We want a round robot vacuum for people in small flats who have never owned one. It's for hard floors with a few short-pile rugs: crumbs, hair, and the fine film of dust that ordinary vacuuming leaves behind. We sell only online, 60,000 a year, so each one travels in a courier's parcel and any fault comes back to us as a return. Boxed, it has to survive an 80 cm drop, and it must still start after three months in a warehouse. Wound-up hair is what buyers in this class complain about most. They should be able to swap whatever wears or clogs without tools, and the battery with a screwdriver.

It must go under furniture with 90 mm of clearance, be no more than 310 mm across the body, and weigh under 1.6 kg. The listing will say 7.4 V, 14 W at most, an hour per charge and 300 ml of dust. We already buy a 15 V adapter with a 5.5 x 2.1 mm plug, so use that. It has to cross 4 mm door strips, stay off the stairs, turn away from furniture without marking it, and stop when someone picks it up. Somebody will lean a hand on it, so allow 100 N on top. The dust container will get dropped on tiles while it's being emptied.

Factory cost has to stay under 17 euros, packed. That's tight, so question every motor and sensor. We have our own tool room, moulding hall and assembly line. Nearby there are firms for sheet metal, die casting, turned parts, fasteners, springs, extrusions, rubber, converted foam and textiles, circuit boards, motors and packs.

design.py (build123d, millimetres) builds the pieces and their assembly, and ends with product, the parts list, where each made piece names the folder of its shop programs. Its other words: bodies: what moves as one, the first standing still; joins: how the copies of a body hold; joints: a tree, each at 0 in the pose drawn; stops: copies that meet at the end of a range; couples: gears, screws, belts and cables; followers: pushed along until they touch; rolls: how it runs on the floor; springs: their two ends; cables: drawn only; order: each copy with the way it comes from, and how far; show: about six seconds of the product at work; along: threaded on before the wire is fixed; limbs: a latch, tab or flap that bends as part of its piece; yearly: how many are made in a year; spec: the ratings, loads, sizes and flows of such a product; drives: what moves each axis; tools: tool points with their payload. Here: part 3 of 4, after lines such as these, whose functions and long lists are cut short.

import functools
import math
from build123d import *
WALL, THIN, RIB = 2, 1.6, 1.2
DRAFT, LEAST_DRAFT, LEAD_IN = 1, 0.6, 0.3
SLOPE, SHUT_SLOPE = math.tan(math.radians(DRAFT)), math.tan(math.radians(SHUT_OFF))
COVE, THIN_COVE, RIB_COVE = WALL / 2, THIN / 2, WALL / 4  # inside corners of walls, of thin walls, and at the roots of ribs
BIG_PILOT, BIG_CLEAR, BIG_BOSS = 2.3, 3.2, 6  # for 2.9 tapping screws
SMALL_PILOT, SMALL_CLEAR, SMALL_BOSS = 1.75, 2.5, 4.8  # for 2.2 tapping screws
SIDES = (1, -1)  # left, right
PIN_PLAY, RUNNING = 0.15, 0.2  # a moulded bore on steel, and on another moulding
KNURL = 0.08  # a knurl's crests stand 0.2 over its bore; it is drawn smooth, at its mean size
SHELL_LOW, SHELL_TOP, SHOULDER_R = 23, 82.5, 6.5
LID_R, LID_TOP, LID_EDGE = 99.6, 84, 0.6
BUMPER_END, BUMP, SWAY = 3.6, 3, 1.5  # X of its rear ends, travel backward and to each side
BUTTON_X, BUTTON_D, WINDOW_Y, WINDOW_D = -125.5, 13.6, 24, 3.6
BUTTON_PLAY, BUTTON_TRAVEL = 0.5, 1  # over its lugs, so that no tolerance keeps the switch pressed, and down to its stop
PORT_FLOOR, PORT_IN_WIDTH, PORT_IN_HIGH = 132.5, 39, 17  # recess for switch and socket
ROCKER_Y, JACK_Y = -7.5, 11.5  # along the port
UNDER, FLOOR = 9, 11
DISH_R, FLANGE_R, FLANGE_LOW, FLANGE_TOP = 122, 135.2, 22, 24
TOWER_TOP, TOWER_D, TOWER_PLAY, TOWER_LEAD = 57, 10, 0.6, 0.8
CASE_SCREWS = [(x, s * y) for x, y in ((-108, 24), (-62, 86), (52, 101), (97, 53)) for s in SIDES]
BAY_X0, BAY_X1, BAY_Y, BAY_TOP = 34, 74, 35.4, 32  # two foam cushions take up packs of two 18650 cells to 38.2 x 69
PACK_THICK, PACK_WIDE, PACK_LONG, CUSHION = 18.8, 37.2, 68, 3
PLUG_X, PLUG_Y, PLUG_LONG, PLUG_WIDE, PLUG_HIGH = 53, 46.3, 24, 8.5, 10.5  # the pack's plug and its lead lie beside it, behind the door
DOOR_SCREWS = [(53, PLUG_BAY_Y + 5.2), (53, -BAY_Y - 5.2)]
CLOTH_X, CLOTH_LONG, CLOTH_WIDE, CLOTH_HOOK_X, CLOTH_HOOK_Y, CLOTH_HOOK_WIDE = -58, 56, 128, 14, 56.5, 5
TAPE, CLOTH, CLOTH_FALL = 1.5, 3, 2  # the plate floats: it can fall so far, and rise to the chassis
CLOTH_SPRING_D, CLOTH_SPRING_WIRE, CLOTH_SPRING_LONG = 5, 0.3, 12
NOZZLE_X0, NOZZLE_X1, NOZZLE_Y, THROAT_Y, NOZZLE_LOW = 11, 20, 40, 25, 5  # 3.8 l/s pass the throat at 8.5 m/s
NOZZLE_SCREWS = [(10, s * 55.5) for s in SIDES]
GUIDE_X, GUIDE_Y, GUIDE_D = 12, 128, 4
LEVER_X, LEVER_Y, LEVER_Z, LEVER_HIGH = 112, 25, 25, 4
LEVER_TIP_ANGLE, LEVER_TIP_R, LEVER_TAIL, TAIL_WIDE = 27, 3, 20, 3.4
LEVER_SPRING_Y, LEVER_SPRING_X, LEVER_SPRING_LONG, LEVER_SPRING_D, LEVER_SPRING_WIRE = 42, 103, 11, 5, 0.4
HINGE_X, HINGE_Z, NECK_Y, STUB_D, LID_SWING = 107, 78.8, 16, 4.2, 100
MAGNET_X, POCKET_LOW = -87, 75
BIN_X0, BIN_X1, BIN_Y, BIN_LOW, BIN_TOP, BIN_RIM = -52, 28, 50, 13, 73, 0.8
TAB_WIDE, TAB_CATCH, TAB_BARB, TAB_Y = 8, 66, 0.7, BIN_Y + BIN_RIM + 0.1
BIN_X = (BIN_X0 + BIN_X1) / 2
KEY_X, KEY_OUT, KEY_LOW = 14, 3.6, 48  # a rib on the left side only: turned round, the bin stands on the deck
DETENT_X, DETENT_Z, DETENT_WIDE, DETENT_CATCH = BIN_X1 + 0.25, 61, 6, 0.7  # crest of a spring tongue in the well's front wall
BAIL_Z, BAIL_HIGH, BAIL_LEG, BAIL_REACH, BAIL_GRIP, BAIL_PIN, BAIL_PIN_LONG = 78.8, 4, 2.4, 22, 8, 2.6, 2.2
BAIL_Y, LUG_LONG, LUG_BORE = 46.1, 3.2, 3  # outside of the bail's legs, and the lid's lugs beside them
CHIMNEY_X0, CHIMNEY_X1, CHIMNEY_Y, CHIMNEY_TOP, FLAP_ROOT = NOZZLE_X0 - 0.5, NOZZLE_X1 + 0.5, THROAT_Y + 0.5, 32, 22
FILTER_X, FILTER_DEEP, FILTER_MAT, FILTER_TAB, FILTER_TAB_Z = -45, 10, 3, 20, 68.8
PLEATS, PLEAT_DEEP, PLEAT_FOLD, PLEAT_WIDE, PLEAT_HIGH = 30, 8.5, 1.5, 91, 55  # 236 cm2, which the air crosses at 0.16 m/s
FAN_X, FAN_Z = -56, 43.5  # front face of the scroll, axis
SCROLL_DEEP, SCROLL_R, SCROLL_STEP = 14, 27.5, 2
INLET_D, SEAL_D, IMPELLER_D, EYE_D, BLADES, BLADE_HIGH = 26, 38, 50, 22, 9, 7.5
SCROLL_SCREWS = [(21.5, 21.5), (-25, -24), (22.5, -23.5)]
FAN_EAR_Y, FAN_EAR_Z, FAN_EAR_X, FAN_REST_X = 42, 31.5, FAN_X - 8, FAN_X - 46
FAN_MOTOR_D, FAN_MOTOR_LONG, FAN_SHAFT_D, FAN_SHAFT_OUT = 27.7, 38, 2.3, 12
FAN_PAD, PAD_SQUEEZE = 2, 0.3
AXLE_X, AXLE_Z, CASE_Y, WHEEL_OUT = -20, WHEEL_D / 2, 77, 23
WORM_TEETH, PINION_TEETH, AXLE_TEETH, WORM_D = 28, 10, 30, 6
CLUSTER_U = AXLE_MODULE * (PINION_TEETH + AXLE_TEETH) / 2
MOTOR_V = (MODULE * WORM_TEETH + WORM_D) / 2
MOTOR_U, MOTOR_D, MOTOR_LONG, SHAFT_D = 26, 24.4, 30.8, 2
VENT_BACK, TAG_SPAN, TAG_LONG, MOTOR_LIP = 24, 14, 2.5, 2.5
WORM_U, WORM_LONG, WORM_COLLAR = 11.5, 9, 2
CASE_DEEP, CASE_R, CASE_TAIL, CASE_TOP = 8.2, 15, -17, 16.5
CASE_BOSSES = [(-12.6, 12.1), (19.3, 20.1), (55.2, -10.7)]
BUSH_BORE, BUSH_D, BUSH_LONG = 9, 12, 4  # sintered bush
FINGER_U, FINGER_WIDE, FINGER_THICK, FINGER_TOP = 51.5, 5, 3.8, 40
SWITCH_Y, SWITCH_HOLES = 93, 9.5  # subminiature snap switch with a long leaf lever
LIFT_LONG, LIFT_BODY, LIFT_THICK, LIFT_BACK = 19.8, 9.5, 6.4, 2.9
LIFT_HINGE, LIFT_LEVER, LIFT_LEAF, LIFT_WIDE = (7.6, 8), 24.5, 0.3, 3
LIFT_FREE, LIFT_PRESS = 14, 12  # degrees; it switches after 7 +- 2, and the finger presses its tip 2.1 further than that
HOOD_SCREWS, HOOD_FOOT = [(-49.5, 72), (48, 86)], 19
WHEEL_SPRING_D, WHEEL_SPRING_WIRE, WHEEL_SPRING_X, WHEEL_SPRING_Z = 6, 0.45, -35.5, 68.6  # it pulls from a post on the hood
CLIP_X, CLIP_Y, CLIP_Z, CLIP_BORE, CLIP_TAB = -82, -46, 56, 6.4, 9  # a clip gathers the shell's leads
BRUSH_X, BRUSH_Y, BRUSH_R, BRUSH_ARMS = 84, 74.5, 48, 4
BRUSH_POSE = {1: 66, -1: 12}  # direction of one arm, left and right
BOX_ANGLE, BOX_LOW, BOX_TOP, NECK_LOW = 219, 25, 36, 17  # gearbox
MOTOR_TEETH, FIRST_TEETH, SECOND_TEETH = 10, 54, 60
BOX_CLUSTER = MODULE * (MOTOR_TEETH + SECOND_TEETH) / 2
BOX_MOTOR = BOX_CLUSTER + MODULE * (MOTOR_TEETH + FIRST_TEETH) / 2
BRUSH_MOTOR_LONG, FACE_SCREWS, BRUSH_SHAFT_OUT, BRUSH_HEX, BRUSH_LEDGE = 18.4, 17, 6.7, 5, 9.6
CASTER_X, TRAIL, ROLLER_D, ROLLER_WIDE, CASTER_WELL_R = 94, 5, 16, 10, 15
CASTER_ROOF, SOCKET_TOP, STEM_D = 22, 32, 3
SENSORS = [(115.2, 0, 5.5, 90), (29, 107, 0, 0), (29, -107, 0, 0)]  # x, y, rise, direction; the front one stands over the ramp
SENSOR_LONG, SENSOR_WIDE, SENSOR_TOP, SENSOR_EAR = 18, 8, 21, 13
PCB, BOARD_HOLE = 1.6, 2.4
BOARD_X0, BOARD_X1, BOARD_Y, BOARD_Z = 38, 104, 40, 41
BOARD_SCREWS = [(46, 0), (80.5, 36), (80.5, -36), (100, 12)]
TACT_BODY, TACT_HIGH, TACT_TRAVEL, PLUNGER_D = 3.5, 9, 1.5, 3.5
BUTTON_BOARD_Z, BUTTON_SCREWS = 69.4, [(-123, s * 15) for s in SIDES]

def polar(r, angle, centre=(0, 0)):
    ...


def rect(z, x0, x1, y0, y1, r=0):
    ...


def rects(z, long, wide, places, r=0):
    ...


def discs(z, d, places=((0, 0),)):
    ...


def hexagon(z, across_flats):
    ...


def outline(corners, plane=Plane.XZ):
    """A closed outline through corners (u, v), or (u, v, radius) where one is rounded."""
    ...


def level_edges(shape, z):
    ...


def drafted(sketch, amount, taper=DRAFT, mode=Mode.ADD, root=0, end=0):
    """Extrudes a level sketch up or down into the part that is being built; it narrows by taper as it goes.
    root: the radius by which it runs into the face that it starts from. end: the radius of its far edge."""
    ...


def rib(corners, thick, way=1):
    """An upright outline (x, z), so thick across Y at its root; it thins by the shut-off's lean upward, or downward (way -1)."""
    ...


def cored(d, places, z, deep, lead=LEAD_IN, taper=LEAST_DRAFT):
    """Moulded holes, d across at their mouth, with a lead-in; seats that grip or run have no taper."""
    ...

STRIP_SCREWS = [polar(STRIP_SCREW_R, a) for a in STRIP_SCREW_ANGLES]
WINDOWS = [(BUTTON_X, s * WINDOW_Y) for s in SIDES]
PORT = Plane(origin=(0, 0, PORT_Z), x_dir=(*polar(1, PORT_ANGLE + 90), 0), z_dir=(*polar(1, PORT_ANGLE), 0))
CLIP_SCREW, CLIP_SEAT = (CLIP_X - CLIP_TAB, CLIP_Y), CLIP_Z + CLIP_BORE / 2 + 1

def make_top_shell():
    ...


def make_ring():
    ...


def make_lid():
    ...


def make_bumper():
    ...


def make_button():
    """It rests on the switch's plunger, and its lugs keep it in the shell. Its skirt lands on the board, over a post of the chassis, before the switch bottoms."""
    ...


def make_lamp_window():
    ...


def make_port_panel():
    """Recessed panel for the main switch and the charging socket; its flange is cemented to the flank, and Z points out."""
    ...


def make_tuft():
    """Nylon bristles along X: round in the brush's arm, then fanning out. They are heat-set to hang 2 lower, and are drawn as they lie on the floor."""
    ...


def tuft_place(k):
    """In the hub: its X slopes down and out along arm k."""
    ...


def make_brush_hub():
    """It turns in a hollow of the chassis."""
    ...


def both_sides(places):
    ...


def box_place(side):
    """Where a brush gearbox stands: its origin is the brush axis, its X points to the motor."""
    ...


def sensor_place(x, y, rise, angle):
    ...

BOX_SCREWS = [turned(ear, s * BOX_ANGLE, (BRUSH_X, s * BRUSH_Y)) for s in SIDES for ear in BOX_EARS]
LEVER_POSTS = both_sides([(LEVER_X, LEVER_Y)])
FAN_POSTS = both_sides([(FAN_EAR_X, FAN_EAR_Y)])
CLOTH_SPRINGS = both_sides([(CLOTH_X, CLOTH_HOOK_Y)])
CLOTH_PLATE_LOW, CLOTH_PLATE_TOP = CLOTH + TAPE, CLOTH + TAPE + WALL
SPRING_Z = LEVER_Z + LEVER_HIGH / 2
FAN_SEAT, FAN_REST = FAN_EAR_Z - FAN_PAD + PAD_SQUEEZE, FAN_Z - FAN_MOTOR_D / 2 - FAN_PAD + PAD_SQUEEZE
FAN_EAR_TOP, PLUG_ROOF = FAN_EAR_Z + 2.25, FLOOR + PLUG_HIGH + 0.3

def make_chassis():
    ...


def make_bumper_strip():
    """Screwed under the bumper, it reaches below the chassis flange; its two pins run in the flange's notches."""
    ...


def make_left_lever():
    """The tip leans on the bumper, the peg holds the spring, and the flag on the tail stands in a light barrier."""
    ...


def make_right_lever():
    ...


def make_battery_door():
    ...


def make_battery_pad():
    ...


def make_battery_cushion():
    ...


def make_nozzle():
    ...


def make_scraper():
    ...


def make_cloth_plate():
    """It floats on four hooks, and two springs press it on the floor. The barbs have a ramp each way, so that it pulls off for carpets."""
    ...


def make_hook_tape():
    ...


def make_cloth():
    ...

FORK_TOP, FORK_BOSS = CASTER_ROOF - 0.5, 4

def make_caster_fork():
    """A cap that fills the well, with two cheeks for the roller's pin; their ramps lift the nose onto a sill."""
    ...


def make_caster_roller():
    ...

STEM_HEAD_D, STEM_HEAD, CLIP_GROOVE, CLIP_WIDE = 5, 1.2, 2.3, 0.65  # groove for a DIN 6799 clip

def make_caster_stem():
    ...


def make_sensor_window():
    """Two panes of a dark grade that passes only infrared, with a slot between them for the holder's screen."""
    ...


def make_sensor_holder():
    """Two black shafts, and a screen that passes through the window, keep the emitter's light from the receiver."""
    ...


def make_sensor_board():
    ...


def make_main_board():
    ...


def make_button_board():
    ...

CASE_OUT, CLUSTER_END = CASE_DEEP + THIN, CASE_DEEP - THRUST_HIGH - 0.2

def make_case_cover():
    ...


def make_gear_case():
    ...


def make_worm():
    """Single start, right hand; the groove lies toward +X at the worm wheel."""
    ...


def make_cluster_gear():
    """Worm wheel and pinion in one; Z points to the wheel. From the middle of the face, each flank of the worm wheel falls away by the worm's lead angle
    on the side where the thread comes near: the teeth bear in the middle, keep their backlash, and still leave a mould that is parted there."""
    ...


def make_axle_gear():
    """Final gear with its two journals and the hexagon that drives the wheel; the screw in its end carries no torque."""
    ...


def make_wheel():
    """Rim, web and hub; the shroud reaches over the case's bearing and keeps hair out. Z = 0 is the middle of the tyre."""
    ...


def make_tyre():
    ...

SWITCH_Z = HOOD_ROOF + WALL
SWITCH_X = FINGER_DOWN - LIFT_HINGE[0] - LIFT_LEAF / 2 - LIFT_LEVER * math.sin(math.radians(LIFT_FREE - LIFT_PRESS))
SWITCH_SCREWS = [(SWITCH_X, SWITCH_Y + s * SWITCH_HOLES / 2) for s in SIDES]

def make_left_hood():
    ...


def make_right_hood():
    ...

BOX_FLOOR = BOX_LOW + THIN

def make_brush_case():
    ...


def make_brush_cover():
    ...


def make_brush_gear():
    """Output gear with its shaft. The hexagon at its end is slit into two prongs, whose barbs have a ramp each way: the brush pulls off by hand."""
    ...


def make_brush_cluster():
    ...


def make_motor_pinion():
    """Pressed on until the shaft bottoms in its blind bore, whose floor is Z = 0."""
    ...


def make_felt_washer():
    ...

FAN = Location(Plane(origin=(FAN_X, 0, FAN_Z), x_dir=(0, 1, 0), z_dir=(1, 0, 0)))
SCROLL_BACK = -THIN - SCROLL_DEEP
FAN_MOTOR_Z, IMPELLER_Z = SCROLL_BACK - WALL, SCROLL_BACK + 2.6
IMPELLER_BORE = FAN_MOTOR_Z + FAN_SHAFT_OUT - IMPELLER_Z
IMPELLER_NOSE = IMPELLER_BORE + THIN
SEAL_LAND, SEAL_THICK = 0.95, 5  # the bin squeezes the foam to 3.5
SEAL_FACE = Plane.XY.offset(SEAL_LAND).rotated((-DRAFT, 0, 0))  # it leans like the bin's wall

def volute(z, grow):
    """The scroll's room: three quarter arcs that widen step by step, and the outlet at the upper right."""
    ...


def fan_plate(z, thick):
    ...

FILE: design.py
@functools.cache
def make_fan_scroll():
    ear = FAN_EAR_Z - FAN_Z
    with BuildPart() as tongue:
        drafted(discs(-THIN, 2 * (SCROLL_R - SCROLL_STEP / 2 + THIN)), -SCROLL_DEEP)
        drafted(discs(SCROLL_BACK, 2 * (SCROLL_R - SCROLL_STEP / 2)), SCROLL_DEEP, mode=Mode.SUBTRACT, end=THIN_COVE)
        drafted(rect(-THIN, -20.5, 0, 10, 35), -SCROLL_DEEP, mode=Mode.INTERSECT)
    with BuildPart() as scroll:
        drafted(volute(-THIN, THIN), -SCROLL_DEEP)
        drafted(rect(-THIN, -FAN_EAR_Y - 5, FAN_EAR_Y + 5, ear - 0.1, ear + 2.3), -SCROLL_DEEP + 2, taper=LEAST_DRAFT)  # ears, with open slots for the chassis' two sleeves
        fillet([e for e in scroll.edges(Select.NEW) if e.length > SCROLL_DEEP / 2 and e.center().Z < -THIN - 1], THIN_COVE)
        drafted(volute(SCROLL_BACK, 0), SCROLL_DEEP, mode=Mode.SUBTRACT, end=THIN_COVE)
        drafted(rect(SCROLL_BACK, -45, -0.5, 4, 35), SCROLL_DEEP, mode=Mode.SUBTRACT)  # outlet
        add(tongue.part)
        fan_plate(0, -THIN)
        extrude(rect(0, -FAN_EAR_Y - 5, FAN_EAR_Y + 5, ear - 0.1, ear + 2.3), -THIN)
        drafted(discs(-THIN, SMALL_BOSS + 0.4, SCROLL_SCREWS), -SCROLL_DEEP)
        cored(SMALL_PILOT, SCROLL_SCREWS, SCROLL_BACK, SCROLL_DEEP - 1)
        drafted(rects(SCROLL_BACK, SMALL_BOSS + 0.7, 4, [(s * FAN_EAR_Y, ear + 1) for s in SIDES]), FAN_EAR_X - FAN_X + SMALL_BOSS / 2 + 0.1 - SCROLL_BACK, mode=Mode.SUBTRACT)
        extrude(discs(0, SEAL_D), SEAL_LAND + 1)
        split(bisect_by=SEAL_FACE, keep=Keep.BOTTOM)
        with BuildSketch(Plane.XY.offset(SEAL_LAND + 1)) as inlet:  # inlet with its grille
            Circle(INLET_D / 2)
            with GridLocations(5.2, 0, 4, 1):
                Rectangle(RIB, 40, mode=Mode.SUBTRACT)
        drafted(inlet.sketch, -SEAL_LAND - 1 - THIN, mode=Mode.SUBTRACT)
    return scroll.part


@functools.cache
def make_fan_plate():
    with BuildPart() as plate:
        fan_plate(SCROLL_BACK, -WALL)
        with BuildSketch(Plane.XY.offset(SCROLL_BACK)):  # a lip locates it in the scroll
            add(volute(0, -0.15))
            add(volute(0, -1.15), mode=Mode.SUBTRACT)
            Rectangle(45, 36, align=(Align.MAX, Align.MIN), mode=Mode.SUBTRACT)
        extrude(amount=1)
        extrude(discs(SCROLL_BACK, SMALL_CLEAR, SCROLL_SCREWS), -WALL, mode=Mode.SUBTRACT)
        extrude(discs(SCROLL_BACK, 10.1), -WALL, mode=Mode.SUBTRACT)  # face of a 380 can motor
        extrude(discs(SCROLL_BACK, 2.7, [(s * FACE_SCREWS / 2, 0) for s in SIDES]), -WALL, mode=Mode.SUBTRACT)
    return plate.part


@functools.cache
def make_impeller():
    """Back plate, hub and backward-curved blades. It is pressed on until the shaft bottoms in the blind hub."""
    with BuildPart() as impeller:
        extrude(discs(0, IMPELLER_D), RIB)
        with BuildSketch(Plane.XY.offset(RIB)) as blade:
            with BuildLine():
                ThreePointArc(polar(EYE_D / 2 + 0.4, 0), polar(18, 27), polar(IMPELLER_D / 2 - 0.8, 46))
                offset(amount=0.55)
            make_face()
        for k in range(BLADES):
            drafted(Rot(0, 0, 360 * k / BLADES) * blade.sketch, BLADE_HIGH, taper=LEAST_DRAFT)
        drafted(discs(RIB, 7.2), IMPELLER_NOSE - RIB, taper=4)
        cored(FAN_SHAFT_D, [(0, 0)], 0, IMPELLER_BORE, lead=0.4, taper=0)
    return impeller.part


@functools.cache
def make_impeller_shroud():
    r, eye = IMPELLER_D / 2, EYE_D / 2
    with BuildPart() as shroud:
        revolve(outline([(eye - 0.3, -0.8), (eye - 0.3, 0), (r, 0), (r, RIB), (eye + 3.2, RIB), (eye + 3.1, 2.1), (eye + 2, 2.1), (eye + 1.2, RIB), (eye - 1.3, 0.6), (eye - 1.3, -0.8)]), Axis.Z)
    return shroud.part


@functools.cache
def make_fan_seal():
    with BuildPart() as seal:
        extrude(discs(0, SEAL_D), SEAL_THICK)
        extrude(discs(0, INLET_D + 2), SEAL_THICK, mode=Mode.SUBTRACT)
    return seal.part


@functools.cache
def make_fan_pad():
    with BuildPart() as pad:
        extrude(discs(0, SMALL_BOSS + 6.2), FAN_PAD)
        extrude(discs(0, SMALL_BOSS + 0.1), FAN_PAD, mode=Mode.SUBTRACT)
    return pad.part


# ---------------------------------------------------------------- Dust bin, rated 300 ml, with 307 ahead of its filter
FOAM, LID_GAP, BIN_FLOOR = 3, 2, BIN_LOW + THIN  # the lid's foam is squeezed to LID_GAP


def bin_sketch(z, grow):
    """The bin's outside at height z, grown by so much; it narrows downward."""
    grow -= (BIN_TOP - z) * SLOPE
    return rect(z, BIN_X0 - grow, BIN_X1 + grow, -BIN_Y - grow, BIN_Y + grow, 6 + grow)


def bin_half_width(z):
    return BIN_Y - THIN - (BIN_TOP - z) * SLOPE


@functools.cache
def make_bin():
    with BuildPart() as ribs:  # they take the filter; suction seats its frame on the tall ones behind it
        for x, high in ((FILTER_X - 1.4, BIN_TOP - 2 - BIN_FLOOR), (FILTER_X + FILTER_DEEP + FILTER_MAT + 1.4, 30)):
            drafted(rects(BIN_FLOOR, 2.5, 6.4, both_sides([(x, bin_half_width(BIN_FLOOR))])), high, taper=LEAST_DRAFT)
            extrude(rect(BIN_FLOOR, x - 0.9, x + 0.9, -bin_half_width(BIN_FLOOR), bin_half_width(BIN_FLOOR)), 2)
        drafted(bin_sketch(BIN_TOP, -THIN / 2), BIN_LOW + THIN / 2 - BIN_TOP, mode=Mode.INTERSECT, end=THIN_COVE + THIN / 2)
    with BuildPart() as room:  # the inlet rises in it as a chimney, so that dust can't fall back
        drafted(bin_sketch(BIN_TOP, -THIN), BIN_FLOOR - BIN_TOP)
        drafted(rect(BIN_FLOOR, CHIMNEY_X0 - THIN, BIN_X1 + THIN, -CHIMNEY_Y - THIN, CHIMNEY_Y + THIN, 1 + THIN), CHIMNEY_TOP - BIN_FLOOR, mode=Mode.SUBTRACT)
        fillet(level_edges(room, BIN_FLOOR) + [e for e in room.edges(Select.NEW) if e.center().X > CHIMNEY_X1 and BIN_FLOOR + 1 < e.center().Z < CHIMNEY_TOP - 1], THIN_COVE)
    with BuildPart() as tub:
        drafted(bin_sketch(BIN_TOP, 0), BIN_LOW - BIN_TOP, end=THIN_COVE + THIN)
        extrude(bin_sketch(BIN_TOP, BIN_RIM), -WALL)
        # On each side a catch for the lid's tab, between two cheeks that locate it; on the left the key
        drafted(rects(BIN_TOP - WALL, TAB_WIDE + 2, 2 * (BIN_Y + BIN_RIM), [(BIN_X, 0)]), TAB_CATCH - BIN_TOP + WALL, taper=LEAST_DRAFT)
        drafted(rects(BIN_TOP - 1, THIN, 2 * (BIN_Y + BIN_RIM + 1.4), [(BIN_X + s * (TAB_WIDE / 2 + RUNNING + THIN / 2), 0) for s in SIDES]), TAB_CATCH - BIN_TOP, taper=LEAST_DRAFT)
        drafted(rect(BIN_TOP - 1, KEY_X - 0.9, KEY_X + 0.9, 0, BIN_Y + KEY_OUT), KEY_LOW - BIN_TOP + 1, taper=LEAST_DRAFT)
        # A lug with a ramp each way: under the well's tongue, it holds the bin down on the nozzle's seal
        tip, crest, high = DETENT_X + DETENT_CATCH, DETENT_Z - DETENT_CATCH - 0.05, 1.5
        extrude(outline([(tip - high, crest - 4.5), (tip, crest), (tip - high, crest + high)]), DETENT_WIDE / 2 - 0.5, both=True)
        edge = BIN_X0 + (BIN_TOP - BIN_LOW) * SLOPE  # a ramp leads it past the fan's seal
        extrude(outline([(edge - 0.6, BIN_LOW), (edge + 1.2, BIN_LOW), (edge - 0.6, BIN_LOW + 3)]), BIN_Y, both=True, mode=Mode.SUBTRACT)
        add(room.part, mode=Mode.SUBTRACT)
        # The flap lies on the chimney's top, on a land that is cored from below
        drafted(rect(BIN_LOW, CHIMNEY_X0, CHIMNEY_X1, -CHIMNEY_Y, CHIMNEY_Y, 1), CHIMNEY_TOP - BIN_LOW, mode=Mode.SUBTRACT)
        drafted(rect(BIN_LOW, CHIMNEY_X1 + 1.8, BIN_X1 - 2.6, -CHIMNEY_Y, CHIMNEY_Y, 1), CHIMNEY_TOP - THIN - BIN_LOW, mode=Mode.SUBTRACT, end=RIB_COVE)
        add(ribs.part)
        extrude(FAN * discs(2, INLET_D), 5.5, mode=Mode.SUBTRACT)  # outlet to the fan
    return tub.part


def lid_tabs(section):
    """A section (y, z) at each of the bin lid's two tabs and as wide as these, which taper toward their tips."""
    return [Pos(BIN_X, 0) * Rot(0, 0, s * 90) * rib(section, TAB_WIDE + 0.3, way=-1) for s in SIDES]


@functools.cache
def make_bin_lid():
    under, y = BIN_TOP + LID_GAP, TAB_Y
    with BuildPart() as lid:
        extrude(Pos(0, 0, LID_GAP) * bin_sketch(BIN_TOP, BIN_RIM), THIN)
        drafted(Pos(0, 0, LID_GAP + THIN) * bin_sketch(BIN_TOP, -0.5), 3.5)  # a rim keeps it flat against the foam
        drafted(Pos(0, 0, LID_GAP + THIN + 3.5) * bin_sketch(BIN_TOP, -1.8), -3.5, mode=Mode.SUBTRACT)
        # Two lugs in the rim take the bail, which lies on ribs to either side; a key under the lid lands on the filter if the lid is turned round
        drafted(rects(under + THIN, 7, LUG_LONG, both_sides([(BIN_X, BAIL_Y + RUNNING + LUG_LONG / 2)])), LID_TOP - WALL - 0.5 - under - THIN)
        extrude(Plane(origin=(BIN_X, 0, BAIL_Z), z_dir=(0, 1, 0)) * discs(0, LUG_BORE), BIN_Y, both=True, mode=Mode.SUBTRACT)
        extrude(rects(under + THIN, RIB, 2 * BIN_Y - 2, [(BIN_X + s * 16, 0) for s in SIDES]), BAIL_Z - BAIL_HIGH / 2 - under - THIN)
        drafted(rects(under, 1.4, 20, [(2 * BIN_X - FILTER_X - FILTER_DEEP / 2, 0)]), -6)
        for s in SIDES:  # two tabs snap under the bin's catches; a fingernail under the tip frees them
            extrude(rect(under, BIN_X - TAB_WIDE / 2 - 3, BIN_X + TAB_WIDE / 2 + 3, s * (y - 1), s * (y + 1.4)), THIN)
            extrude(rect(under, BIN_X - TAB_WIDE / 2 - 0.5, BIN_X + TAB_WIDE / 2 + 0.5, s * (y - 1.25), s * (y + 0.1)), THIN, mode=Mode.SUBTRACT)
        add(lid_tabs([(y + 0.1, under), (y + 0.01, TAB_CATCH), (y - TAB_BARB, TAB_CATCH), (y + 0.2, TAB_CATCH - 2.6), (y + 1.1, TAB_CATCH - 2.6), (y + 1.4, under)]))
    return lid.part


@functools.cache
def make_bail():
    """A fold-up handle, hinged along Y. Its legs spring its pins into the lid's lugs; lying down, its grip leaves room for a fingertip's edge."""
    r = BAIL_HIGH / 2
    with BuildPart() as bail:
        extrude(rect(0, -BAIL_REACH - BAIL_GRIP, -BAIL_REACH, -BAIL_Y, BAIL_Y), r)
        for s in SIDES:
            with BuildSketch(Plane.XZ.offset(-s * (BAIL_Y - BAIL_LEG / 2))):
                with Locations((-(BAIL_REACH + BAIL_GRIP - r) / 2, 0)):
                    SlotCenterToCenter(BAIL_REACH + BAIL_GRIP - r, BAIL_HIGH)
            extrude(amount=BAIL_LEG / 2, both=True)
            tip = BAIL_Y + BAIL_PIN_LONG
            revolve(outline([(0, s * BAIL_Y), (BAIL_PIN / 2, s * BAIL_Y), (BAIL_PIN / 2, s * (tip - 0.4)), (BAIL_PIN / 2 - 0.4, s * tip), (0, s * tip)], Plane.XY), Axis.Y)
    return bail.part


@functools.cache
def make_bin_seal():
    with BuildPart() as seal:
        extrude(rect(0, BIN_X0 - 0.2, BIN_X1 + 0.2, -BIN_Y + 0.3, BIN_Y - 0.3, 6), FOAM)
        extrude(rect(0, FILTER_X + FILTER_DEEP / 2 + 2, BIN_X1 - 3.1, -BIN_Y + 3.5, BIN_Y - 3.5, 3), FOAM, mode=Mode.SUBTRACT)
        extrude(rect(0, BIN_X0 + 3.1, FILTER_X + FILTER_DEEP / 2 - 2, -BIN_Y + 6, BIN_Y - 6, 1), FOAM, mode=Mode.SUBTRACT)
    return seal.part


@functools.cache
def make_nozzle_seal():
    with BuildPart() as seal:
        extrude(rect(0, CHIMNEY_X0 - FOAM, CHIMNEY_X1 + FOAM, -THROAT_Y - 2 - FOAM, THROAT_Y + 2 + FOAM, 2 + FOAM), FOAM)
        extrude(rect(0, CHIMNEY_X0, CHIMNEY_X1, -THROAT_Y - 2, THROAT_Y + 2, 2), FOAM, mode=Mode.SUBTRACT)
    return seal.part


FLAP = 0.05  # 100 Pa of the fan's 600 lift its edge by 6


@functools.cache
def make_flap():
    with BuildPart() as flap:
        extrude(rect(0, CHIMNEY_X0 - 1, BIN_X1 - 2.5, -CHIMNEY_Y - 1, CHIMNEY_Y + 1, 1), FLAP)
    return flap.part


FILTER_PLACE = Location(Plane(origin=(FILTER_X, 0, 0), x_dir=(0, 1, 0), z_dir=(1, 0, 0)))
FILTER_Z, FILTER_FACE = (BIN_FLOOR + BIN_TOP) / 2, FILTER_DEEP - RIB


def filter_outline(z, inset):
    low, top = BIN_FLOOR + inset, BIN_TOP
    foot, head = (bin_half_width(v) - 0.1 - inset for v in (low, top))
    return outline([(-foot, low, THIN_COVE), (foot, low, THIN_COVE), (head, top), (-head, top)], Plane.XY.offset(z))


@functools.cache
def make_filter_frame():
    """A rim round the pleats, with a grid and a pull tab on the dust side."""
    with BuildPart() as frame:
        drafted(filter_outline(FILTER_DEEP, 0), -FILTER_DEEP, taper=LEAST_DRAFT)
        drafted(rects(0, PLEAT_WIDE + 0.4, PLEAT_HIGH + 0.4, [(0, FILTER_Z)]), FILTER_FACE, taper=LEAST_DRAFT, mode=Mode.SUBTRACT)
        extrude(rects(FILTER_FACE, 21, 50.5, [(22.6 * (i - 1.5), FILTER_Z - 0.8) for i in range(4)], 1), RIB, mode=Mode.SUBTRACT)
        drafted(rect(FILTER_DEEP, -FILTER_TAB / 2, FILTER_TAB / 2, FILTER_TAB_Z, FILTER_TAB_Z + 1.8), FILTER_MAT + 10, taper=LEAST_DRAFT)
    return frame.part


@functools.cache
def make_filter_pleats():
    """Folded filter fleece, potted in the frame; the folds stand upright."""
    folds = [(PLEAT_WIDE * (k / (2 * PLEATS) - 0.5), k % 2 * (PLEAT_DEEP - PLEAT_FOLD)) for k in range(2 * PLEATS + 1)]
    with BuildPart() as pleats:
        extrude(outline(folds + [(x, z + PLEAT_FOLD) for x, z in reversed(folds)]), PLEAT_HIGH / 2, both=True)
    return pleats.part


@functools.cache
def make_filter_mat():
    """Coarse, open wadding that keeps lint off the pleats; a little larger than the frame, so that it wipes the bin."""
    with BuildPart() as mat:
        extrude(filter_outline(0, -0.3), FILTER_MAT)
        extrude(rect(0, -FILTER_TAB / 2, FILTER_TAB / 2, FILTER_TAB_Z, FILTER_TAB_Z + 1.8), FILTER_MAT, mode=Mode.SUBTRACT)
    return mat.part


# ---------------------------------------------------------------- Bought parts
@functools.cache
def make_screw(d, long, head, high, point):
    with BuildPart() as screw:
        revolve(outline([(0, -long), (d * (0.1 if point > 1 else 0.38), -long), (d / 2, point - long), (d / 2, 0), (head / 2, 0), (head / 2, 0.55 * high), (0.33 * head, high), (0, high)]), Axis.Z)
        for long_way, short_way in ((0.5 * head, 0.12 * head), (0.12 * head, 0.5 * head)):
            extrude(rects(high, long_way, short_way, [(0, 0)]), -0.5 * high, mode=Mode.SUBTRACT)
    return screw.part

def big_screw(long):
    return make_screw(2.9, long, 5.5, 2.4, 2.3)


def small_screw(long):
    return make_screw(2.2, long, 4.2, 1.8, 1.75)


@functools.cache
def make_tube(outside, bore, long):
    """Washers, bushes, and springs at their fitted length."""
    with BuildPart() as tube:
        extrude(discs(0, outside), long)
        extrude(discs(0, bore), long, mode=Mode.SUBTRACT)
    return tube.part


def make_wheel_spring():
    return make_tube(WHEEL_SPRING_D, WHEEL_SPRING_D - 2 * WHEEL_SPRING_WIRE, WHEEL_SPRING_LONG)


def make_cloth_spring():
    return make_tube(CLOTH_SPRING_D, CLOTH_SPRING_D - 2 * CLOTH_SPRING_WIRE, CLOTH_SPRING_LONG)


def make_lever_spring():
    return make_tube(LEVER_SPRING_D, LEVER_SPRING_D - 2 * LEVER_SPRING_WIRE, LEVER_SPRING_LONG)


@functools.cache
def make_rod(d, long):
    """Dowel pins and magnets."""
    with BuildPart() as rod:
        extrude(discs(0, d), long)
        chamfer(rod.edges().filter_by(GeomType.CIRCLE), 0.2)
    return rod.part


@functools.cache
def make_clip():
    with BuildPart() as clip:
        extrude(discs(0, 6), 0.6)
        extrude(discs(0, CLIP_GROOVE), 0.6, mode=Mode.SUBTRACT)
        extrude(rect(0, 0, 4, -0.97, 0.97), 0.6, mode=Mode.SUBTRACT)
    return clip.part


@functools.cache
def make_motor_can(d, long, shaft, boss, screw):
    """Can, bushes and solder tags of a brushed motor; the shaft leaves its face toward +Z."""
    r, bore = d / 2, shaft / 2 + 0.02
    with BuildPart() as can:
        revolve(outline([(bore, 1.5), (boss / 2, 1.5), (boss / 2, 0), (r, 0, 0.8), (r, -long), (3.2, -long), (3.2, -long - 1.2), (0, -long - 1.2), (0, 0.8 - long), (bore, 0.8 - long),
                         (bore, 3 - long), (r - 3, 3 - long), (r - 3, -3.5), (bore, -3.5)]), Axis.Z)
        extrude(rects(-long, 2, 0.5, [(0, s * TAG_SPAN / 2) for s in SIDES]), -TAG_LONG)
        if screw:
            extrude(discs(0, screw, [(s * FACE_SCREWS / 2, 0) for s in SIDES]), -3.2, mode=Mode.SUBTRACT)
        else:
            extrude(Plane.YZ * discs(0, 3, [(0, -VENT_BACK)]), d, both=True, mode=Mode.SUBTRACT)
    return can.part


@functools.cache
def make_motor_rotor(d, long, shaft, out, knurl):
    with BuildPart() as rotor:
        revolve(outline([(0, out), (shaft / 2 - 0.2, out), (shaft / 2, out - 0.2), (shaft / 2, -3.6), (d / 2 - 3.5, -3.6), (d / 2 - 3.5, 3.1 - long), (shaft / 2, 3.1 - long), (shaft / 2, 1 - long), (0, 1 - long)]), Axis.Z)
        extrude(discs(out - 1, shaft + KNURL), -knurl)
    return rotor.part


@functools.cache
def make_battery():
    with BuildPart() as pack:
        with BuildSketch(Plane.XZ):
            SlotOverall(PACK_WIDE, PACK_THICK)
        extrude(amount=PACK_LONG / 2, both=True)
        fillet(pack.edges().filter_by(Plane.XZ), 1.2)
    return pack.part


@functools.cache
def make_battery_plug():
    """Plug and receptacle, mated."""
    with BuildPart() as plug:
        extrude(rects(0, PLUG_LONG, PLUG_WIDE, [(0, 0)], 0.5), PLUG_HIGH)
    return plug.part


@functools.cache
def make_cable_clip():
    """P-clip: its loop lies along Y, and its tab toward -X."""
    r = CLIP_BORE / 2
    with BuildPart() as clip:
        extrude(Plane.XZ * discs(0, CLIP_BORE + 2), 4.5, both=True)
        extrude(rect(r + 1, -CLIP_TAB - 4.5, 0, -4.5, 4.5), -2)
        extrude(Plane.XZ * discs(0, CLIP_BORE), 4.5, both=True, mode=Mode.SUBTRACT)
        extrude(discs(r + 1, BIG_CLEAR, [(-CLIP_TAB, 0)]), -2, mode=Mode.SUBTRACT)
    return clip.part


@functools.cache
def make_lift_switch():
    """Subminiature snap switch lying flat; the origin lies between its two holes, its lever lies toward +X."""
    with BuildPart() as case:
        extrude(rect(0, -LIFT_BACK, LIFT_BODY - LIFT_BACK, -LIFT_LONG / 2, LIFT_LONG / 2, 0.5), LIFT_THICK)
        extrude(rects(LIFT_THICK / 2 - 1, 3, 0.6, [(-LIFT_BACK - 1.5, y) for y in (-8, 0, 8)]), 2)
        extrude(discs(0, 2.35, [(0, s * SWITCH_HOLES / 2) for s in SIDES]), LIFT_THICK, mode=Mode.SUBTRACT)
        for z in (0, LIFT_THICK - 1.6):
            extrude(rects(z, 2.4, 2.4, [LIFT_HINGE]), 1.6)
        extrude(discs(0, 0.9, [LIFT_HINGE]), LIFT_THICK, mode=Mode.SUBTRACT)
    return case.part


@functools.cache
def make_lift_lever():
    with BuildPart() as lever:
        extrude(discs(0, 0.8, [LIFT_HINGE]), LIFT_THICK)
        extrude(Location(LIFT_HINGE, LIFT_FREE) * rect((LIFT_THICK - LIFT_WIDE) / 2, -LIFT_LEAF / 2, LIFT_LEAF / 2, -LIFT_LEVER, 0), LIFT_WIDE)
    return lever.part


@functools.cache
def make_tact_switch():
    with BuildPart() as case:
        extrude(rects(0, 6, 6, [(0, 0)]), TACT_BODY)
        extrude(discs(0.5, 4.3), 1 + TACT_TRAVEL, mode=Mode.SUBTRACT)
        extrude(discs(1.5, 3.6), 2, mode=Mode.SUBTRACT)
    return case.part


@functools.cache
def make_tact_plunger():
    with BuildPart() as plunger:
        extrude(discs(0.5 + TACT_TRAVEL, 4.2), 1)
        extrude(discs(0.5 + TACT_TRAVEL, PLUNGER_D), TACT_HIGH - 0.5 - TACT_TRAVEL)
    return plunger.part


@functools.cache
def make_light_barrier():
    """Slotted light barrier, hanging from Z = 0; the beam runs along X."""
    with BuildPart() as barrier:
        extrude(rects(0, 13, 6, [(0, 0)]), -10.8)
        extrude(rects(-10.8, 5, 6, [(0, 0)]), 8.3, mode=Mode.SUBTRACT)
    return barrier.part


@functools.cache
def make_rocker():
    with BuildPart() as switch:
        extrude(rects(0, 21, 15, [(0, 0)], 0.5), 2)
        extrude(rects(0, 19, 12.7, [(0, 0)]), -11)
        extrude(rects(-11, 0.8, 4.8, [(-3.5, 0), (3.5, 0)]), -6)
        extrude(outline([(-7.8, 2), (7.8, 2), (8.3, 5), (0, 3), (-8.3, 2.8)]), 5, both=True)
    return switch.part


@functools.cache
def make_jack():
    with BuildPart() as jack:
        revolve(outline([(0, -13), (3.25, -13), (3.25, -8), (4, -8), (4, 0), (5, 0), (5, 2), (2.85, 2), (2.85, -7), (1, -7), (1, 0.5), (0, 0.5)]), Axis.Z)
    return jack.part


@functools.cache
def make_jack_nut():
    with BuildPart() as nut:
        extrude(hexagon(0, 10), 2)
        extrude(discs(0, 8), 2, mode=Mode.SUBTRACT)
    return nut.part


# ---------------------------------------------------------------- Where the pieces stand
def case_place(side):
    return Location((AXLE_X, side * CASE_Y, AXLE_Z), (90, 0, 0))


def gear_place(side):
    """On the axle, with Z pointing out to the wheel."""
    return Location((AXLE_X, side * CASE_Y, AXLE_Z), (-90 * side, 0, 0))


def axle_place(side):
    return gear_place(side) * Rot(0, 0, 180 / AXLE_TEETH)


def wheel_motor_place(side):
    return Location((AXLE_X + MOTOR_U, side * CASE_Y, AXLE_Z + MOTOR_V), (0, -90, 0)) * Rot(0, 0, 90)


def brush_motor_place(side):
    return box_place(side) * Pos(BOX_MOTOR, 0, BOX_TOP + THIN) * Rot(180, 0, 90)


def brush_place(side):
    return Location((BRUSH_X, side * BRUSH_Y, 0), (0, 0, BRUSH_POSE[side]))


def lift_switch_place(side):
    """The right one is turned over."""
    return Location((SWITCH_X, side * SWITCH_Y, SWITCH_Z + LIFT_THICK / 2), (90 - side * 90, 0, 0)) * Pos(0, 0, -LIFT_THICK / 2)


UP = Rot(180, 0, 0)  # a screw that is driven from below
BOARD_TOP, BUTTON_BOARD_TOP = BOARD_Z + PCB, BUTTON_BOARD_Z + PCB
BARRIERS = both_sides([(LEVER_X - LEVER_TAIL, LEVER_Y + 0.7)])
PACK_X, PACK_Y, PACK_Z = BAY_X0 + 0.4 + PACK_WIDE / 2, 0.4 - BAY_Y + PACK_LONG / 2, BAY_TOP - PACK_THICK / 2
PACK_END = PACK_Y + PACK_LONG / 2
WHEEL_SPRING_LONG = AXLE_X + FINGER_U - WHEEL_SPRING_X

if __name__ == "__main__":
    assembly = Compound(children=[
        Location() * make_chassis(),  # Chassis-1
        Location() * make_top_shell(),  # Top shell-1
        Location() * make_ring(),  # Ring-1
        Location() * make_lid(),  # Lid-1
        *[Pos(MAGNET_X, 0, z) * make_rod(6, 3) for z in (POCKET_LOW + 0.6, LID_TOP - WALL - 3)],  # Magnet
        *[Pos(*p, TOWER_TOP - WALL) * UP * big_screw(9.5) for p in CASE_SCREWS],  # Case screw
        Pos(BUTTON_X, 0, 0) * make_button(),  # Button-1
        *[Pos(*p) * make_lamp_window() for p in WINDOWS],  # Lamp window
        Pos(0, 0, BUTTON_BOARD_Z) * make_button_board(),  # Button board-1
        Pos(BUTTON_X, 0, BUTTON_BOARD_TOP) * make_tact_switch(),  # Tact switch-1
        Pos(BUTTON_X, 0, BUTTON_BOARD_TOP) * make_tact_plunger(),  # Tact plunger-1
        *[Pos(*p, BUTTON_BOARD_Z) * UP * small_screw(6.5) for p in BUTTON_SCREWS],  # Button board screw
        PORT.location * make_port_panel(),  # Port panel-1
        PORT.location * Pos(ROCKER_Y, 0, PORT_FLOOR) * make_rocker(),  # Main switch-1
        PORT.location * Pos(JACK_Y, 0, PORT_FLOOR) * make_jack(),  # Charging socket-1
        PORT.location * Pos(JACK_Y, 0, PORT_FLOOR - THIN - 2) * make_jack_nut(),  # Socket nut-1
        Pos(CLIP_X, CLIP_Y, CLIP_Z) * make_cable_clip(),  # Cable clip-1
        Pos(*CLIP_SCREW, CLIP_SEAT - 2) * UP * big_screw(9.5),  # Clip screw-1
        Location() * make_bumper(),  # Bumper-1
        Location() * make_bumper_strip(),  # Bumper strip-1
        *[Pos(*p, FLANGE_LOW - 0.2 - WALL) * UP * small_screw(6.5) for p in STRIP_SCREWS],  # Strip screw
        Pos(LEVER_X, LEVER_Y) * make_left_lever(),  # Left lever-1
        Pos(LEVER_X, -LEVER_Y) * make_right_lever(),  # Right lever-1
        *[Pos(LEVER_SPRING_X, s * LEVER_SPRING_Y, SPRING_Z) * Rot(0, 90, 0) * make_lever_spring() for s in SIDES],  # Lever spring
        *[Pos(*p, LEVER_Z + LEVER_HIGH + 0.2) * make_tube(6, 2.7, 0.5) for p in LEVER_POSTS],  # Lever washer
        *[Pos(*p, LEVER_Z + LEVER_HIGH + 0.7) * small_screw(6.5) for p in LEVER_POSTS],  # Lever screw
        Pos(0, 0, BOARD_Z) * make_main_board(),  # Main board-1
        *[Pos(*p, BOARD_Z) * make_light_barrier() for p in BARRIERS],  # Light barrier
        *[Pos(*p, BOARD_TOP) * small_screw(6.5) for p in BOARD_SCREWS],  # Board screw
        *[sensor_place(*p) * make_sensor_window() for p in SENSORS],  # Sensor window
        *[sensor_place(*p) * make_sensor_holder() for p in SENSORS],  # Sensor holder
        *[sensor_place(*p) * Pos(0, 0, SENSOR_TOP) * make_sensor_board() for p in SENSORS],  # Sensor board
        *[sensor_place(*p) * Pos(SENSOR_EAR, 0, SENSOR_TOP + PCB) * small_screw(9.5) for p in SENSORS],  # Sensor screw
        Pos(PACK_X, PACK_Y, PACK_Z) * make_battery(),  # Battery-1
        Pos(PACK_X + PACK_WIDE / 2, PACK_Y, PACK_Z) * Rot(0, 90, 0) * Rot(0, 0, 90) * make_battery_cushion(),  # Battery cushion-1
        Pos(PACK_X, PACK_END, BAY_TOP - 5) * Rot(-90, 0, 0) * make_battery_cushion(),  # Battery cushion-2
        Pos(PLUG_X, PLUG_Y, FLOOR) * make_battery_plug(),  # Battery plug-1
        Pos(PACK_X, PACK_Y, FLOOR) * make_battery_pad(),  # Battery pad-1
        Location() * make_battery_door(),  # Battery door-1
        *[Pos(*p, FLOOR) * UP * small_screw(6.5) for p in DOOR_SCREWS],  # Door screw
        Location() * make_nozzle(),  # Nozzle-1
        Location() * make_scraper(),  # Scraper-1
        *[Pos(*p, UNDER - WALL) * UP * small_screw(6.5) for p in NOZZLE_SCREWS],  # Nozzle screw
        Pos(0, 0, FLOOR) * make_nozzle_seal(),  # Nozzle seal-1
        Location() * make_cloth_plate(),  # Cloth plate-1
        *[Pos(*p, CLOTH_PLATE_TOP) * make_cloth_spring() for p in CLOTH_SPRINGS],  # Cloth spring
        *[Pos(CLOTH_X + s * 16, 0, CLOTH_PLATE_LOW - TAPE) * make_hook_tape() for s in SIDES],  # Hook tape
        Pos(CLOTH_X, 0, CLOTH_PLATE_LOW - TAPE - CLOTH) * make_cloth(),  # Cloth-1
        Pos(CASTER_X, 0, 0) * make_caster_fork(),  # Caster fork-1
        Pos(CASTER_X, 0, FORK_TOP - FORK_BOSS) * make_caster_stem(),  # Caster stem-1
        Pos(CASTER_X, 0, FORK_TOP) * make_tube(7, 3.2, 0.5),  # Caster washer-1
        Pos(CASTER_X, 0, SOCKET_TOP + 0.22) * make_clip(),  # Caster clip-1
        Pos(CASTER_X - TRAIL, 0, ROLLER_D / 2) * Rot(90, 0, 0) * make_caster_roller(),  # Caster roller-1
        Pos(CASTER_X - TRAIL, 8, ROLLER_D / 2) * Rot(90, 0, 0) * make_rod(SHAFT_D, 16),  # Roller pin-1
        *[case_place(s) * make_gear_case() for s in SIDES],  # Gear case
        *[case_place(s) * make_case_cover() for s in SIDES],  # Case cover
        *[case_place(s) * Pos(*p, CASE_OUT) * small_screw(16) for s in SIDES for p in CASE_BOSSES],  # Gear case screw
        *[case_place(s) * Pos(0, 0, z) * make_tube(BUSH_D, BUSH_BORE, BUSH_LONG) for s in SIDES for z in (-CASE_DEEP - BUSH_LONG, CASE_DEEP)],  # Axle bush
        *[wheel_motor_place(s) * make_motor_can(MOTOR_D, MOTOR_LONG, SHAFT_D, 6.4, 0) for s in SIDES],  # Wheel motor
        *[wheel_motor_place(s) * make_motor_rotor(MOTOR_D, MOTOR_LONG, SHAFT_D, MOTOR_U - WORM_U, WORM_LONG) for s in SIDES],  # Wheel rotor
        *[Location((AXLE_X + WORM_U, s * CASE_Y, AXLE_Z + MOTOR_V), (0, 90, 0)) * make_worm() for s in SIDES],  # Worm
        *[case_place(s) * Pos(CLUSTER_U, 0, -10) * make_rod(SHAFT_D, 20) for s in SIDES],  # Cluster pin
        *[gear_place(s) * Pos(CLUSTER_U, 0, 0) * make_cluster_gear() for s in SIDES],  # Cluster gear
        *[axle_place(s) * make_axle_gear() for s in SIDES],  # Axle gear
        *[axle_place(s) * Pos(0, 0, WHEEL_OUT) * make_wheel() for s in SIDES],  # Wheel
        *[axle_place(s) * Pos(0, 0, WHEEL_OUT) * make_tyre() for s in SIDES],  # Tyre
        *[axle_place(s) * Pos(0, 0, WHEEL_OUT + WALL) * big_screw(9.5) for s in SIDES],  # Wheel screw
        *[Pos(WHEEL_SPRING_X, s * CASE_Y, WHEEL_SPRING_Z) * Rot(0, 90, 0) * make_wheel_spring() for s in SIDES],  # Wheel spring
        Location() * make_left_hood(),  # Left hood-1
        Location() * make_right_hood(),  # Right hood-1
        *[Pos(x, s * y, HOOD_FOOT + THIN) * big_screw(9.5) for s in SIDES for x, y in HOOD_SCREWS],  # Hood screw
        *[lift_switch_place(s) * make_lift_switch() for s in SIDES],  # Lift switch
        *[lift_switch_place(s) * make_lift_lever() for s in SIDES],  # Lift lever
        *[Pos(x, s * y, SWITCH_Z + LIFT_THICK) * small_screw(13) for s in SIDES for x, y in SWITCH_SCREWS],  # Switch screw
        *[box_place(s) * make_brush_case() for s in SIDES],  # Brush case
        *[box_place(s) * make_brush_cover() for s in SIDES],  # Brush cover
        *[Pos(*p, BOX_TOP + THIN + 0.6) * big_screw(19) for p in BOX_SCREWS],  # Brush case screw
        *[brush_motor_place(s) * make_motor_can(MOTOR_D, BRUSH_MOTOR_LONG, SHAFT_D, 6.4, 2) for s in SIDES],  # Brush motor
        *[brush_motor_place(s) * make_motor_rotor(MOTOR_D, BRUSH_MOTOR_LONG, SHAFT_D, BRUSH_SHAFT_OUT, 3.4) for s in SIDES],  # Brush rotor
        *[box_place(s) * Pos(BOX_MOTOR, k * FACE_SCREWS / 2, BOX_TOP) * UP * make_screw(2, 4, 4, 1.6, 0.24) for s in SIDES for k in SIDES],  # Brush motor screw
        *[box_place(s) * Pos(BOX_MOTOR, 0, BOX_TOP + THIN - BRUSH_SHAFT_OUT) * Rot(0, 0, 180 / MOTOR_TEETH) * make_motor_pinion() for s in SIDES],  # Motor pinion
        *[box_place(s) * Pos(BOX_CLUSTER, 0, BOX_FLOOR - 2.15) * make_rod(SHAFT_D, 14) for s in SIDES],  # Brush pin
        *[box_place(s) * Pos(BOX_CLUSTER, 0, 0) * make_brush_cluster() for s in SIDES],  # Brush cluster
        *[brush_place(s) * make_brush_gear() for s in SIDES],  # Brush gear
        *[brush_place(s) * Pos(0, 0, NECK_LOW - 1.1) * make_felt_washer() for s in SIDES],  # Felt washer
        *[brush_place(s) * make_brush_hub() for s in SIDES],  # Brush hub
        *[brush_place(s) * tuft_place(k) * make_tuft() for s in SIDES for k in range(BRUSH_ARMS)],  # Tuft
        FAN * make_fan_scroll(),  # Fan scroll-1
        FAN * make_fan_plate(),  # Fan plate-1
        *[FAN * Pos(*p, FAN_MOTOR_Z) * UP * small_screw(9.5) for p in SCROLL_SCREWS],  # Scroll screw
        FAN * Pos(0, 0, FAN_MOTOR_Z) * make_motor_can(FAN_MOTOR_D, FAN_MOTOR_LONG, FAN_SHAFT_D, 10, 2.5),  # Fan motor-1
        FAN * Pos(0, 0, FAN_MOTOR_Z) * make_motor_rotor(FAN_MOTOR_D, FAN_MOTOR_LONG, FAN_SHAFT_D, FAN_SHAFT_OUT, 6),  # Fan rotor-1
        *[FAN * Pos(s * FACE_SCREWS / 2, 0, SCROLL_BACK) * make_screw(2.5, 5, 5, 2.1, 0.27) for s in SIDES],  # Fan motor screw
        FAN * Pos(0, 0, IMPELLER_Z) * make_impeller(),  # Impeller-1
        FAN * Pos(0, 0, IMPELLER_Z + RIB + BLADE_HIGH) * make_impeller_shroud(),  # Impeller shroud-1
        FAN * SEAL_FACE.location * make_fan_seal(),  # Fan seal-1
        *[Pos(*p) * make_fan_pad() for p in [*[(x, y, FAN_SEAT) for x, y in FAN_POSTS], (FAN_REST_X, 0, FAN_REST)]],  # Fan pad
        *[Pos(*p, FAN_EAR_TOP) * make_tube(8, 2.7, 0.8) for p in FAN_POSTS],  # Fan washer
        *[Pos(*p, FAN_EAR_TOP + 0.8) * small_screw(9.5) for p in FAN_POSTS],  # Fan screw
        Location() * make_bin(),  # Bin-1
        Location() * make_bin_lid(),  # Bin lid-1
        Pos(BIN_X, 0, BAIL_Z) * make_bail(),  # Bail-1
        Pos(0, 0, BIN_TOP + LID_GAP - FOAM) * make_bin_seal(),  # Bin seal-1
        Pos(0, 0, CHIMNEY_TOP) * make_flap(),  # Flap-1
        FILTER_PLACE * make_filter_frame(),  # Filter frame-1
        FILTER_PLACE * Pos(0, FILTER_Z, FILTER_FACE - PLEAT_DEEP) * make_filter_pleats(),  # Filter pleats-1
        FILTER_PLACE * Pos(0, 0, FILTER_DEEP) * make_filter_mat(),  # Filter mat-1
    ])


# ---------------------------------------------------------------- The product
def made(material, finish, *names, **more):
    return {name: {"folder": name.lower().replace(" ", "_"), "material": material, "finish": finish, **more} for name in names}


def bought(what, *names, **more):
    return {name: {"bought": what, **more} for name in names}


def copies(name, first, last):
    return [f"{name}-{k}" for k in range(first, last + 1)]


def of_side(name, n, each):
    """The copies of a piece on the left (n = 1) or right (n = 2)."""
    return copies(name, each * (n - 1) + 1, each * n)


def face_threads(d, pitch):
    return [{"male": False, "d": d, "pitch": pitch, "from": [s * FACE_SCREWS / 2, 0, 0], "to": [s * FACE_SCREWS / 2, 0, -3.2]} for s in SIDES]


def put(what, way=None, travel=None):
    step = {"put": [what] if isinstance(what, str) else what}
    return {**step, "from": list(way), "travel": travel} if way else step


def hinge(name, on, moves, at, axis, **more):
    return {"name": name, "type": "hinge", "on": on, "moves": moves, "at": list(at), "axis": list(axis), **more}


def slide(name, on, moves, at, axis, travel, **more):
    return {"name": name, "type": "slide", "on": on, "moves": moves, "at": list(at), "axis": list(axis), "range": [0, travel], **more}


X, Y, Z, BACK, RIGHT, DOWN = (1, 0, 0), (0, 1, 0), (0, 0, 1), (-1, 0, 0), (0, -1, 0), (0, 0, -1)
OUT_OF_PORT = tuple(PORT.z_dir)
HANDS = (("left", 1, 1), ("right", -1, 2))  # name, side, number of the copies
WHEEL_MOTOR = "brushed motor 370, 7.4 V 1.5 W, 6000 rpm, knurled shaft"
BRUSH_MOTOR = "brushed motor 310, 7.4 V 0.7 W, 5400 rpm, knurled shaft"
FAN_MOTOR = "brushed motor 380, 7.4 V 8 W, 13000 rpm, knurled shaft"
LIFT_SWITCH = "subminiature snap switch 19.8 x 9.5 x 6.4 with a leaf lever 24.5 long, 0.1 N, 30 V 0.1 A"
TACT_SWITCH = "long-stroke tact switch 6 x 6 x 9 with a rubber dome, makes after 0.5 of 1.5, 12 V 50 mA"
STEEL = {"finish": "zinc steel", "material": "steel"}

pieces = {
    **made("ABS", "#f1f2f6 plastic", "Top shell", "Lid"),
    **made("ABS", "#232423 plastic", "Ring", "Button", "Port panel", "Chassis", "Bumper strip", "Battery door", "Cloth plate", "Sensor holder",
           "Left hood", "Right hood", "Wheel", "Fan scroll", "Fan plate"),
    **made("ABS", "#2b2624 plastic", "Bumper"),
    **made("ABS", "dark grey plastic", "Nozzle", "Filter frame", "Bin lid", "Bail"),
    **made("PC", "#55585c plastic", "Lamp window"),
    **made("PC", "clear", "Bin"),
    **made("PC", "#2a1018 plastic", "Sensor window"),  # dyed to pass infrared only
    **made("acetal (POM)", "white plastic", "Cluster gear", "Axle gear", "Brush gear", "Brush cluster", "Motor pinion", "Caster roller"),
    **made("acetal (POM)", "black plastic", "Left lever", "Right lever", "Caster fork"),
    **made("PA6", "black plastic", "Gear case", "Case cover", "Brush case", "Brush cover"),  # it bears the grease and the bushes' oil
    **made("PA6", "black plastic", "Impeller", "Impeller shroud"),  # unfilled, so that the hub bears the knurl
    **made("TPE", "black rubber", "Tyre", "Scraper"),
    **made("PP", "black plastic", "Brush hub"),
    **made("brass C360", "brass", "Worm"),
    **made("cold-heading steel C10C", "zinc steel", "Caster stem"),
    **made("stainless steel 304", "stainless steel", "Wheel spring", "Lever spring", "Cloth spring"),
    **made("foam", "dark grey foam", "Fan seal", "Bin seal", "Nozzle seal", "Battery pad", "Battery cushion"),
    **made("rubber", "black rubber", "Fan pad"),
    **made("felt", "white felt", "Filter mat", "Felt washer"),
    **made("fabric", "light blue fabric", "Cloth"),
    **made("fabric", "black fabric", "Hook tape"),
    **made("PET", "clear", "Flap", flexible=True),
    **made("FR4", "green plastic", "Main board", "Button board", "Sensor board"),
    **bought("TAPPING 2.9x9.5", "Case screw", "Wheel screw", "Hood screw", "Clip screw"),
    **bought("TAPPING 2.9x19", "Brush case screw"),
    **bought("TAPPING 2.2x6.5", "Button board screw", "Strip screw", "Lever screw", "Board screw", "Door screw", "Nozzle screw"),
    **bought("TAPPING 2.2x9.5", "Sensor screw", "Scroll screw", "Fan screw"),
    **bought("TAPPING 2.2x13", "Switch screw"),
    **bought("TAPPING 2.2x16", "Gear case screw"),
    **bought("ISO7045 M2x4", "Brush motor screw"),
    **bought("ISO7045 M2.5x5", "Fan motor screw"),
    **bought("ISO7089 M2.5", "Lever washer"),
    **bought("ISO7089 M3", "Caster washer"),
    **bought("large washer 2.7 x 8 x 0.8, DIN 9021", "Fan washer", grams=0.3, **STEEL),
    **bought("DIN6799 2.3", "Caster clip"),
    **bought("ISO2338 2x20", "Cluster pin"),
    **bought("axle pin 2 x 16, knurled at one end", "Roller pin", grams=0.4, **STEEL),
    **bought("ISO2338 2x14", "Brush pin"),
    **bought("sintered bronze plain bush 9 x 12 x 4, oil filled", "Axle bush", finish="bronze", material="sintered bronze", grams=1.3),
    **bought("MAGNET 6x3", "Magnet"),
    **bought("SWITCH rocker", "Main switch", finish="black plastic"),
    **bought("JACK 5.5x2.1", "Charging socket", finish="black plastic"),
    **bought("panel nut M8x1, 10 across flats", "Socket nut", grams=0.6, threads=[{"male": False, "d": 8, "pitch": 1, "from": [0, 0, 0], "to": [0, 0, 2]}], **STEEL),
    **bought(WHEEL_MOTOR, "Wheel motor", grams=34, **STEEL),
    **bought(WHEEL_MOTOR, "Wheel rotor", grams=16, **STEEL),
    **bought(BRUSH_MOTOR, "Brush motor", grams=20, threads=face_threads(2, 0.4), **STEEL),
    **bought(BRUSH_MOTOR, "Brush rotor", grams=8, **STEEL),
    **bought(FAN_MOTOR, "Fan motor", grams=48, threads=face_threads(2.5, 0.45), **STEEL),
    **bought(FAN_MOTOR, "Fan rotor", grams=23, **STEEL),
    **bought("lithium-ion battery pack 7.4 V 2200 mAh, 2 x 18650, with protection board and thermistor", "Battery", finish="blue plastic", material="PVC", grams=95),
    **bought("latching wire-to-wire connector, Micro-Fit 3.0, 3 poles, 8.5 A", "Battery plug", finish="black plastic", material="PA6", grams=1.8),
    **bought("nylon P-clip for cables, 6.4", "Cable clip", finish="white plastic", material="PA6", grams=0.5),
    **bought("pleated filter element 91 x 55 x 8.5, washable polyester felt", "Filter pleats", finish="white felt", material="felt", grams=3.4),
    **bought(LIFT_SWITCH, "Lift switch", finish="black plastic", material="PBT-GF30", grams=1.6),
    **bought(LIFT_SWITCH, "Lift lever", finish="stainless steel", material="stainless spring steel 301", grams=0.2),
    **bought(TACT_SWITCH, "Tact switch", finish="black plastic", material="PBT-GF30", grams=0.25),
    **bought(TACT_SWITCH, "Tact plunger", finish="black plastic", material="PBT-GF30", grams=0.1),
    **bought("slotted light barrier ITR9608", "Light barrier", finish="black plastic", material="PC", grams=0.7),
    **bought("bundle of nylon bristles, 0.2 filament, 44 long, heat-set", "Tuft", finish="black plastic", material="PA6", grams=0.25),
}

bodies = {
    "frame": ["Chassis-1"],
    "lid": ["Lid-1", "Magnet-2"],
    "button": ["Button-1", "Tact plunger-1"],
    "bumper": ["Bumper-1", "Bumper strip-1", *copies("Strip screw", 1, 6)],
    "caster": ["Caster fork-1", "Caster stem-1", "Caster washer-1", "Caster clip-1", "Roller pin-1"],
    "roller": ["Caster roller-1"],
    "cloth plate": ["Cloth plate-1", *copies("Hook tape", 1, 2)],
    "cloth": ["Cloth-1"],
    "impeller": ["Fan rotor-1", "Impeller-1", "Impeller shroud-1"],
    "bin": ["Bin-1", "Bin lid-1", "Bin seal-1", "Flap-1", "Filter frame-1", "Filter pleats-1", "Filter mat-1"],
    "bail": ["Bail-1"],
}

joins = [
    ["Ring-1", "Top shell-1", "snap"], ["Magnet-1", "Top shell-1", "glue"], ["Magnet-2", "Lid-1", "glue"],
    *[[window, "Top shell-1", "glue"] for window in copies("Lamp window", 1, 2)],
    ["Button-1", "Tact plunger-1", "rests"], ["Tact switch-1", "Button board-1", "solder"],
    *[[barrier, "Main board-1", "solder"] for barrier in copies("Light barrier", 1, 2)],
    ["Port panel-1", "Top shell-1", "glue"], ["Main switch-1", "Port panel-1", "snap"],
    ["Battery pad-1", "Battery door-1", "glue"], ["Nozzle seal-1", "Chassis-1", "glue"],
    *[[cushion, "Battery-1", "glue"] for cushion in copies("Battery cushion", 1, 2)],
    *[[tape, "Cloth plate-1", "glue"] for tape in copies("Hook tape", 1, 2)],
    ["Caster stem-1", "Caster fork-1", "press"], ["Roller pin-1", "Caster fork-1", "press"], ["Caster clip-1", "Caster stem-1", "snap"],
    ["Impeller shroud-1", "Impeller-1", "weld"],  # ultrasonic; the blades are drawn as welded, without their melt ridges
    ["Impeller-1", "Fan rotor-1", "press"], ["Fan seal-1", "Fan scroll-1", "glue"],
    ["Bin lid-1", "Bin-1", "snap"], ["Bin seal-1", "Bin lid-1", "glue"], ["Flap-1", "Bin-1", "glue"],
    ["Filter mat-1", "Filter frame-1", "glue"], ["Filter pleats-1", "Filter frame-1", "glue"],
]

joints = [
    hinge("lid", "frame", "lid", (HINGE_X, 0, HINGE_Z), Y, range=[0, LID_SWING]),  # the magnets keep it shut; open, it rests past centre
    slide("button", "frame", "button", (BUTTON_X, 0, SHELL_TOP), DOWN, BUTTON_TRAVEL),
    slide("bumper", "frame", "bumper", (GUIDE_X, 0, FLANGE_TOP), BACK, BUMP),  # a glancing blow also moves it aside by up to SWAY, and trips that side's lever first
    hinge("caster", "frame", "caster", (CASTER_X, 0, CASTER_ROOF + 5), Z),
    hinge("roller", "caster", "roller", (CASTER_X - TRAIL, 0, ROLLER_D / 2), Y),
    hinge("fan", "frame", "impeller", (FAN_X + FAN_MOTOR_Z, 0, FAN_Z), BACK),
    slide("bin", "frame", "bin", (BIN_X, 0, FAN_Z), Z, 76, comes_out=True, holds_by=["Fan seal-1", "Bin-1"], after={"lid": LID_SWING}),  # seated, the tongue holds it with 6 N against 2 N from the nozzle's seal
    hinge("bail", "bin", "bail", (BIN_X, 0, BAIL_Z), Y, range=[0, 180], after={"lid": LID_SWING}),
    {**slide("cloth plate", "frame", "cloth plate", (CLOTH_X, 0, FLOOR), DOWN, CLOTH_FALL, lifted=True), "range": [CLOTH_PLATE_TOP - UNDER, CLOTH_FALL]},
    slide("cloth", "cloth plate", "cloth", (CLOTH_X, 0, CLOTH_PLATE_LOW), DOWN, 15, loose=True),
]
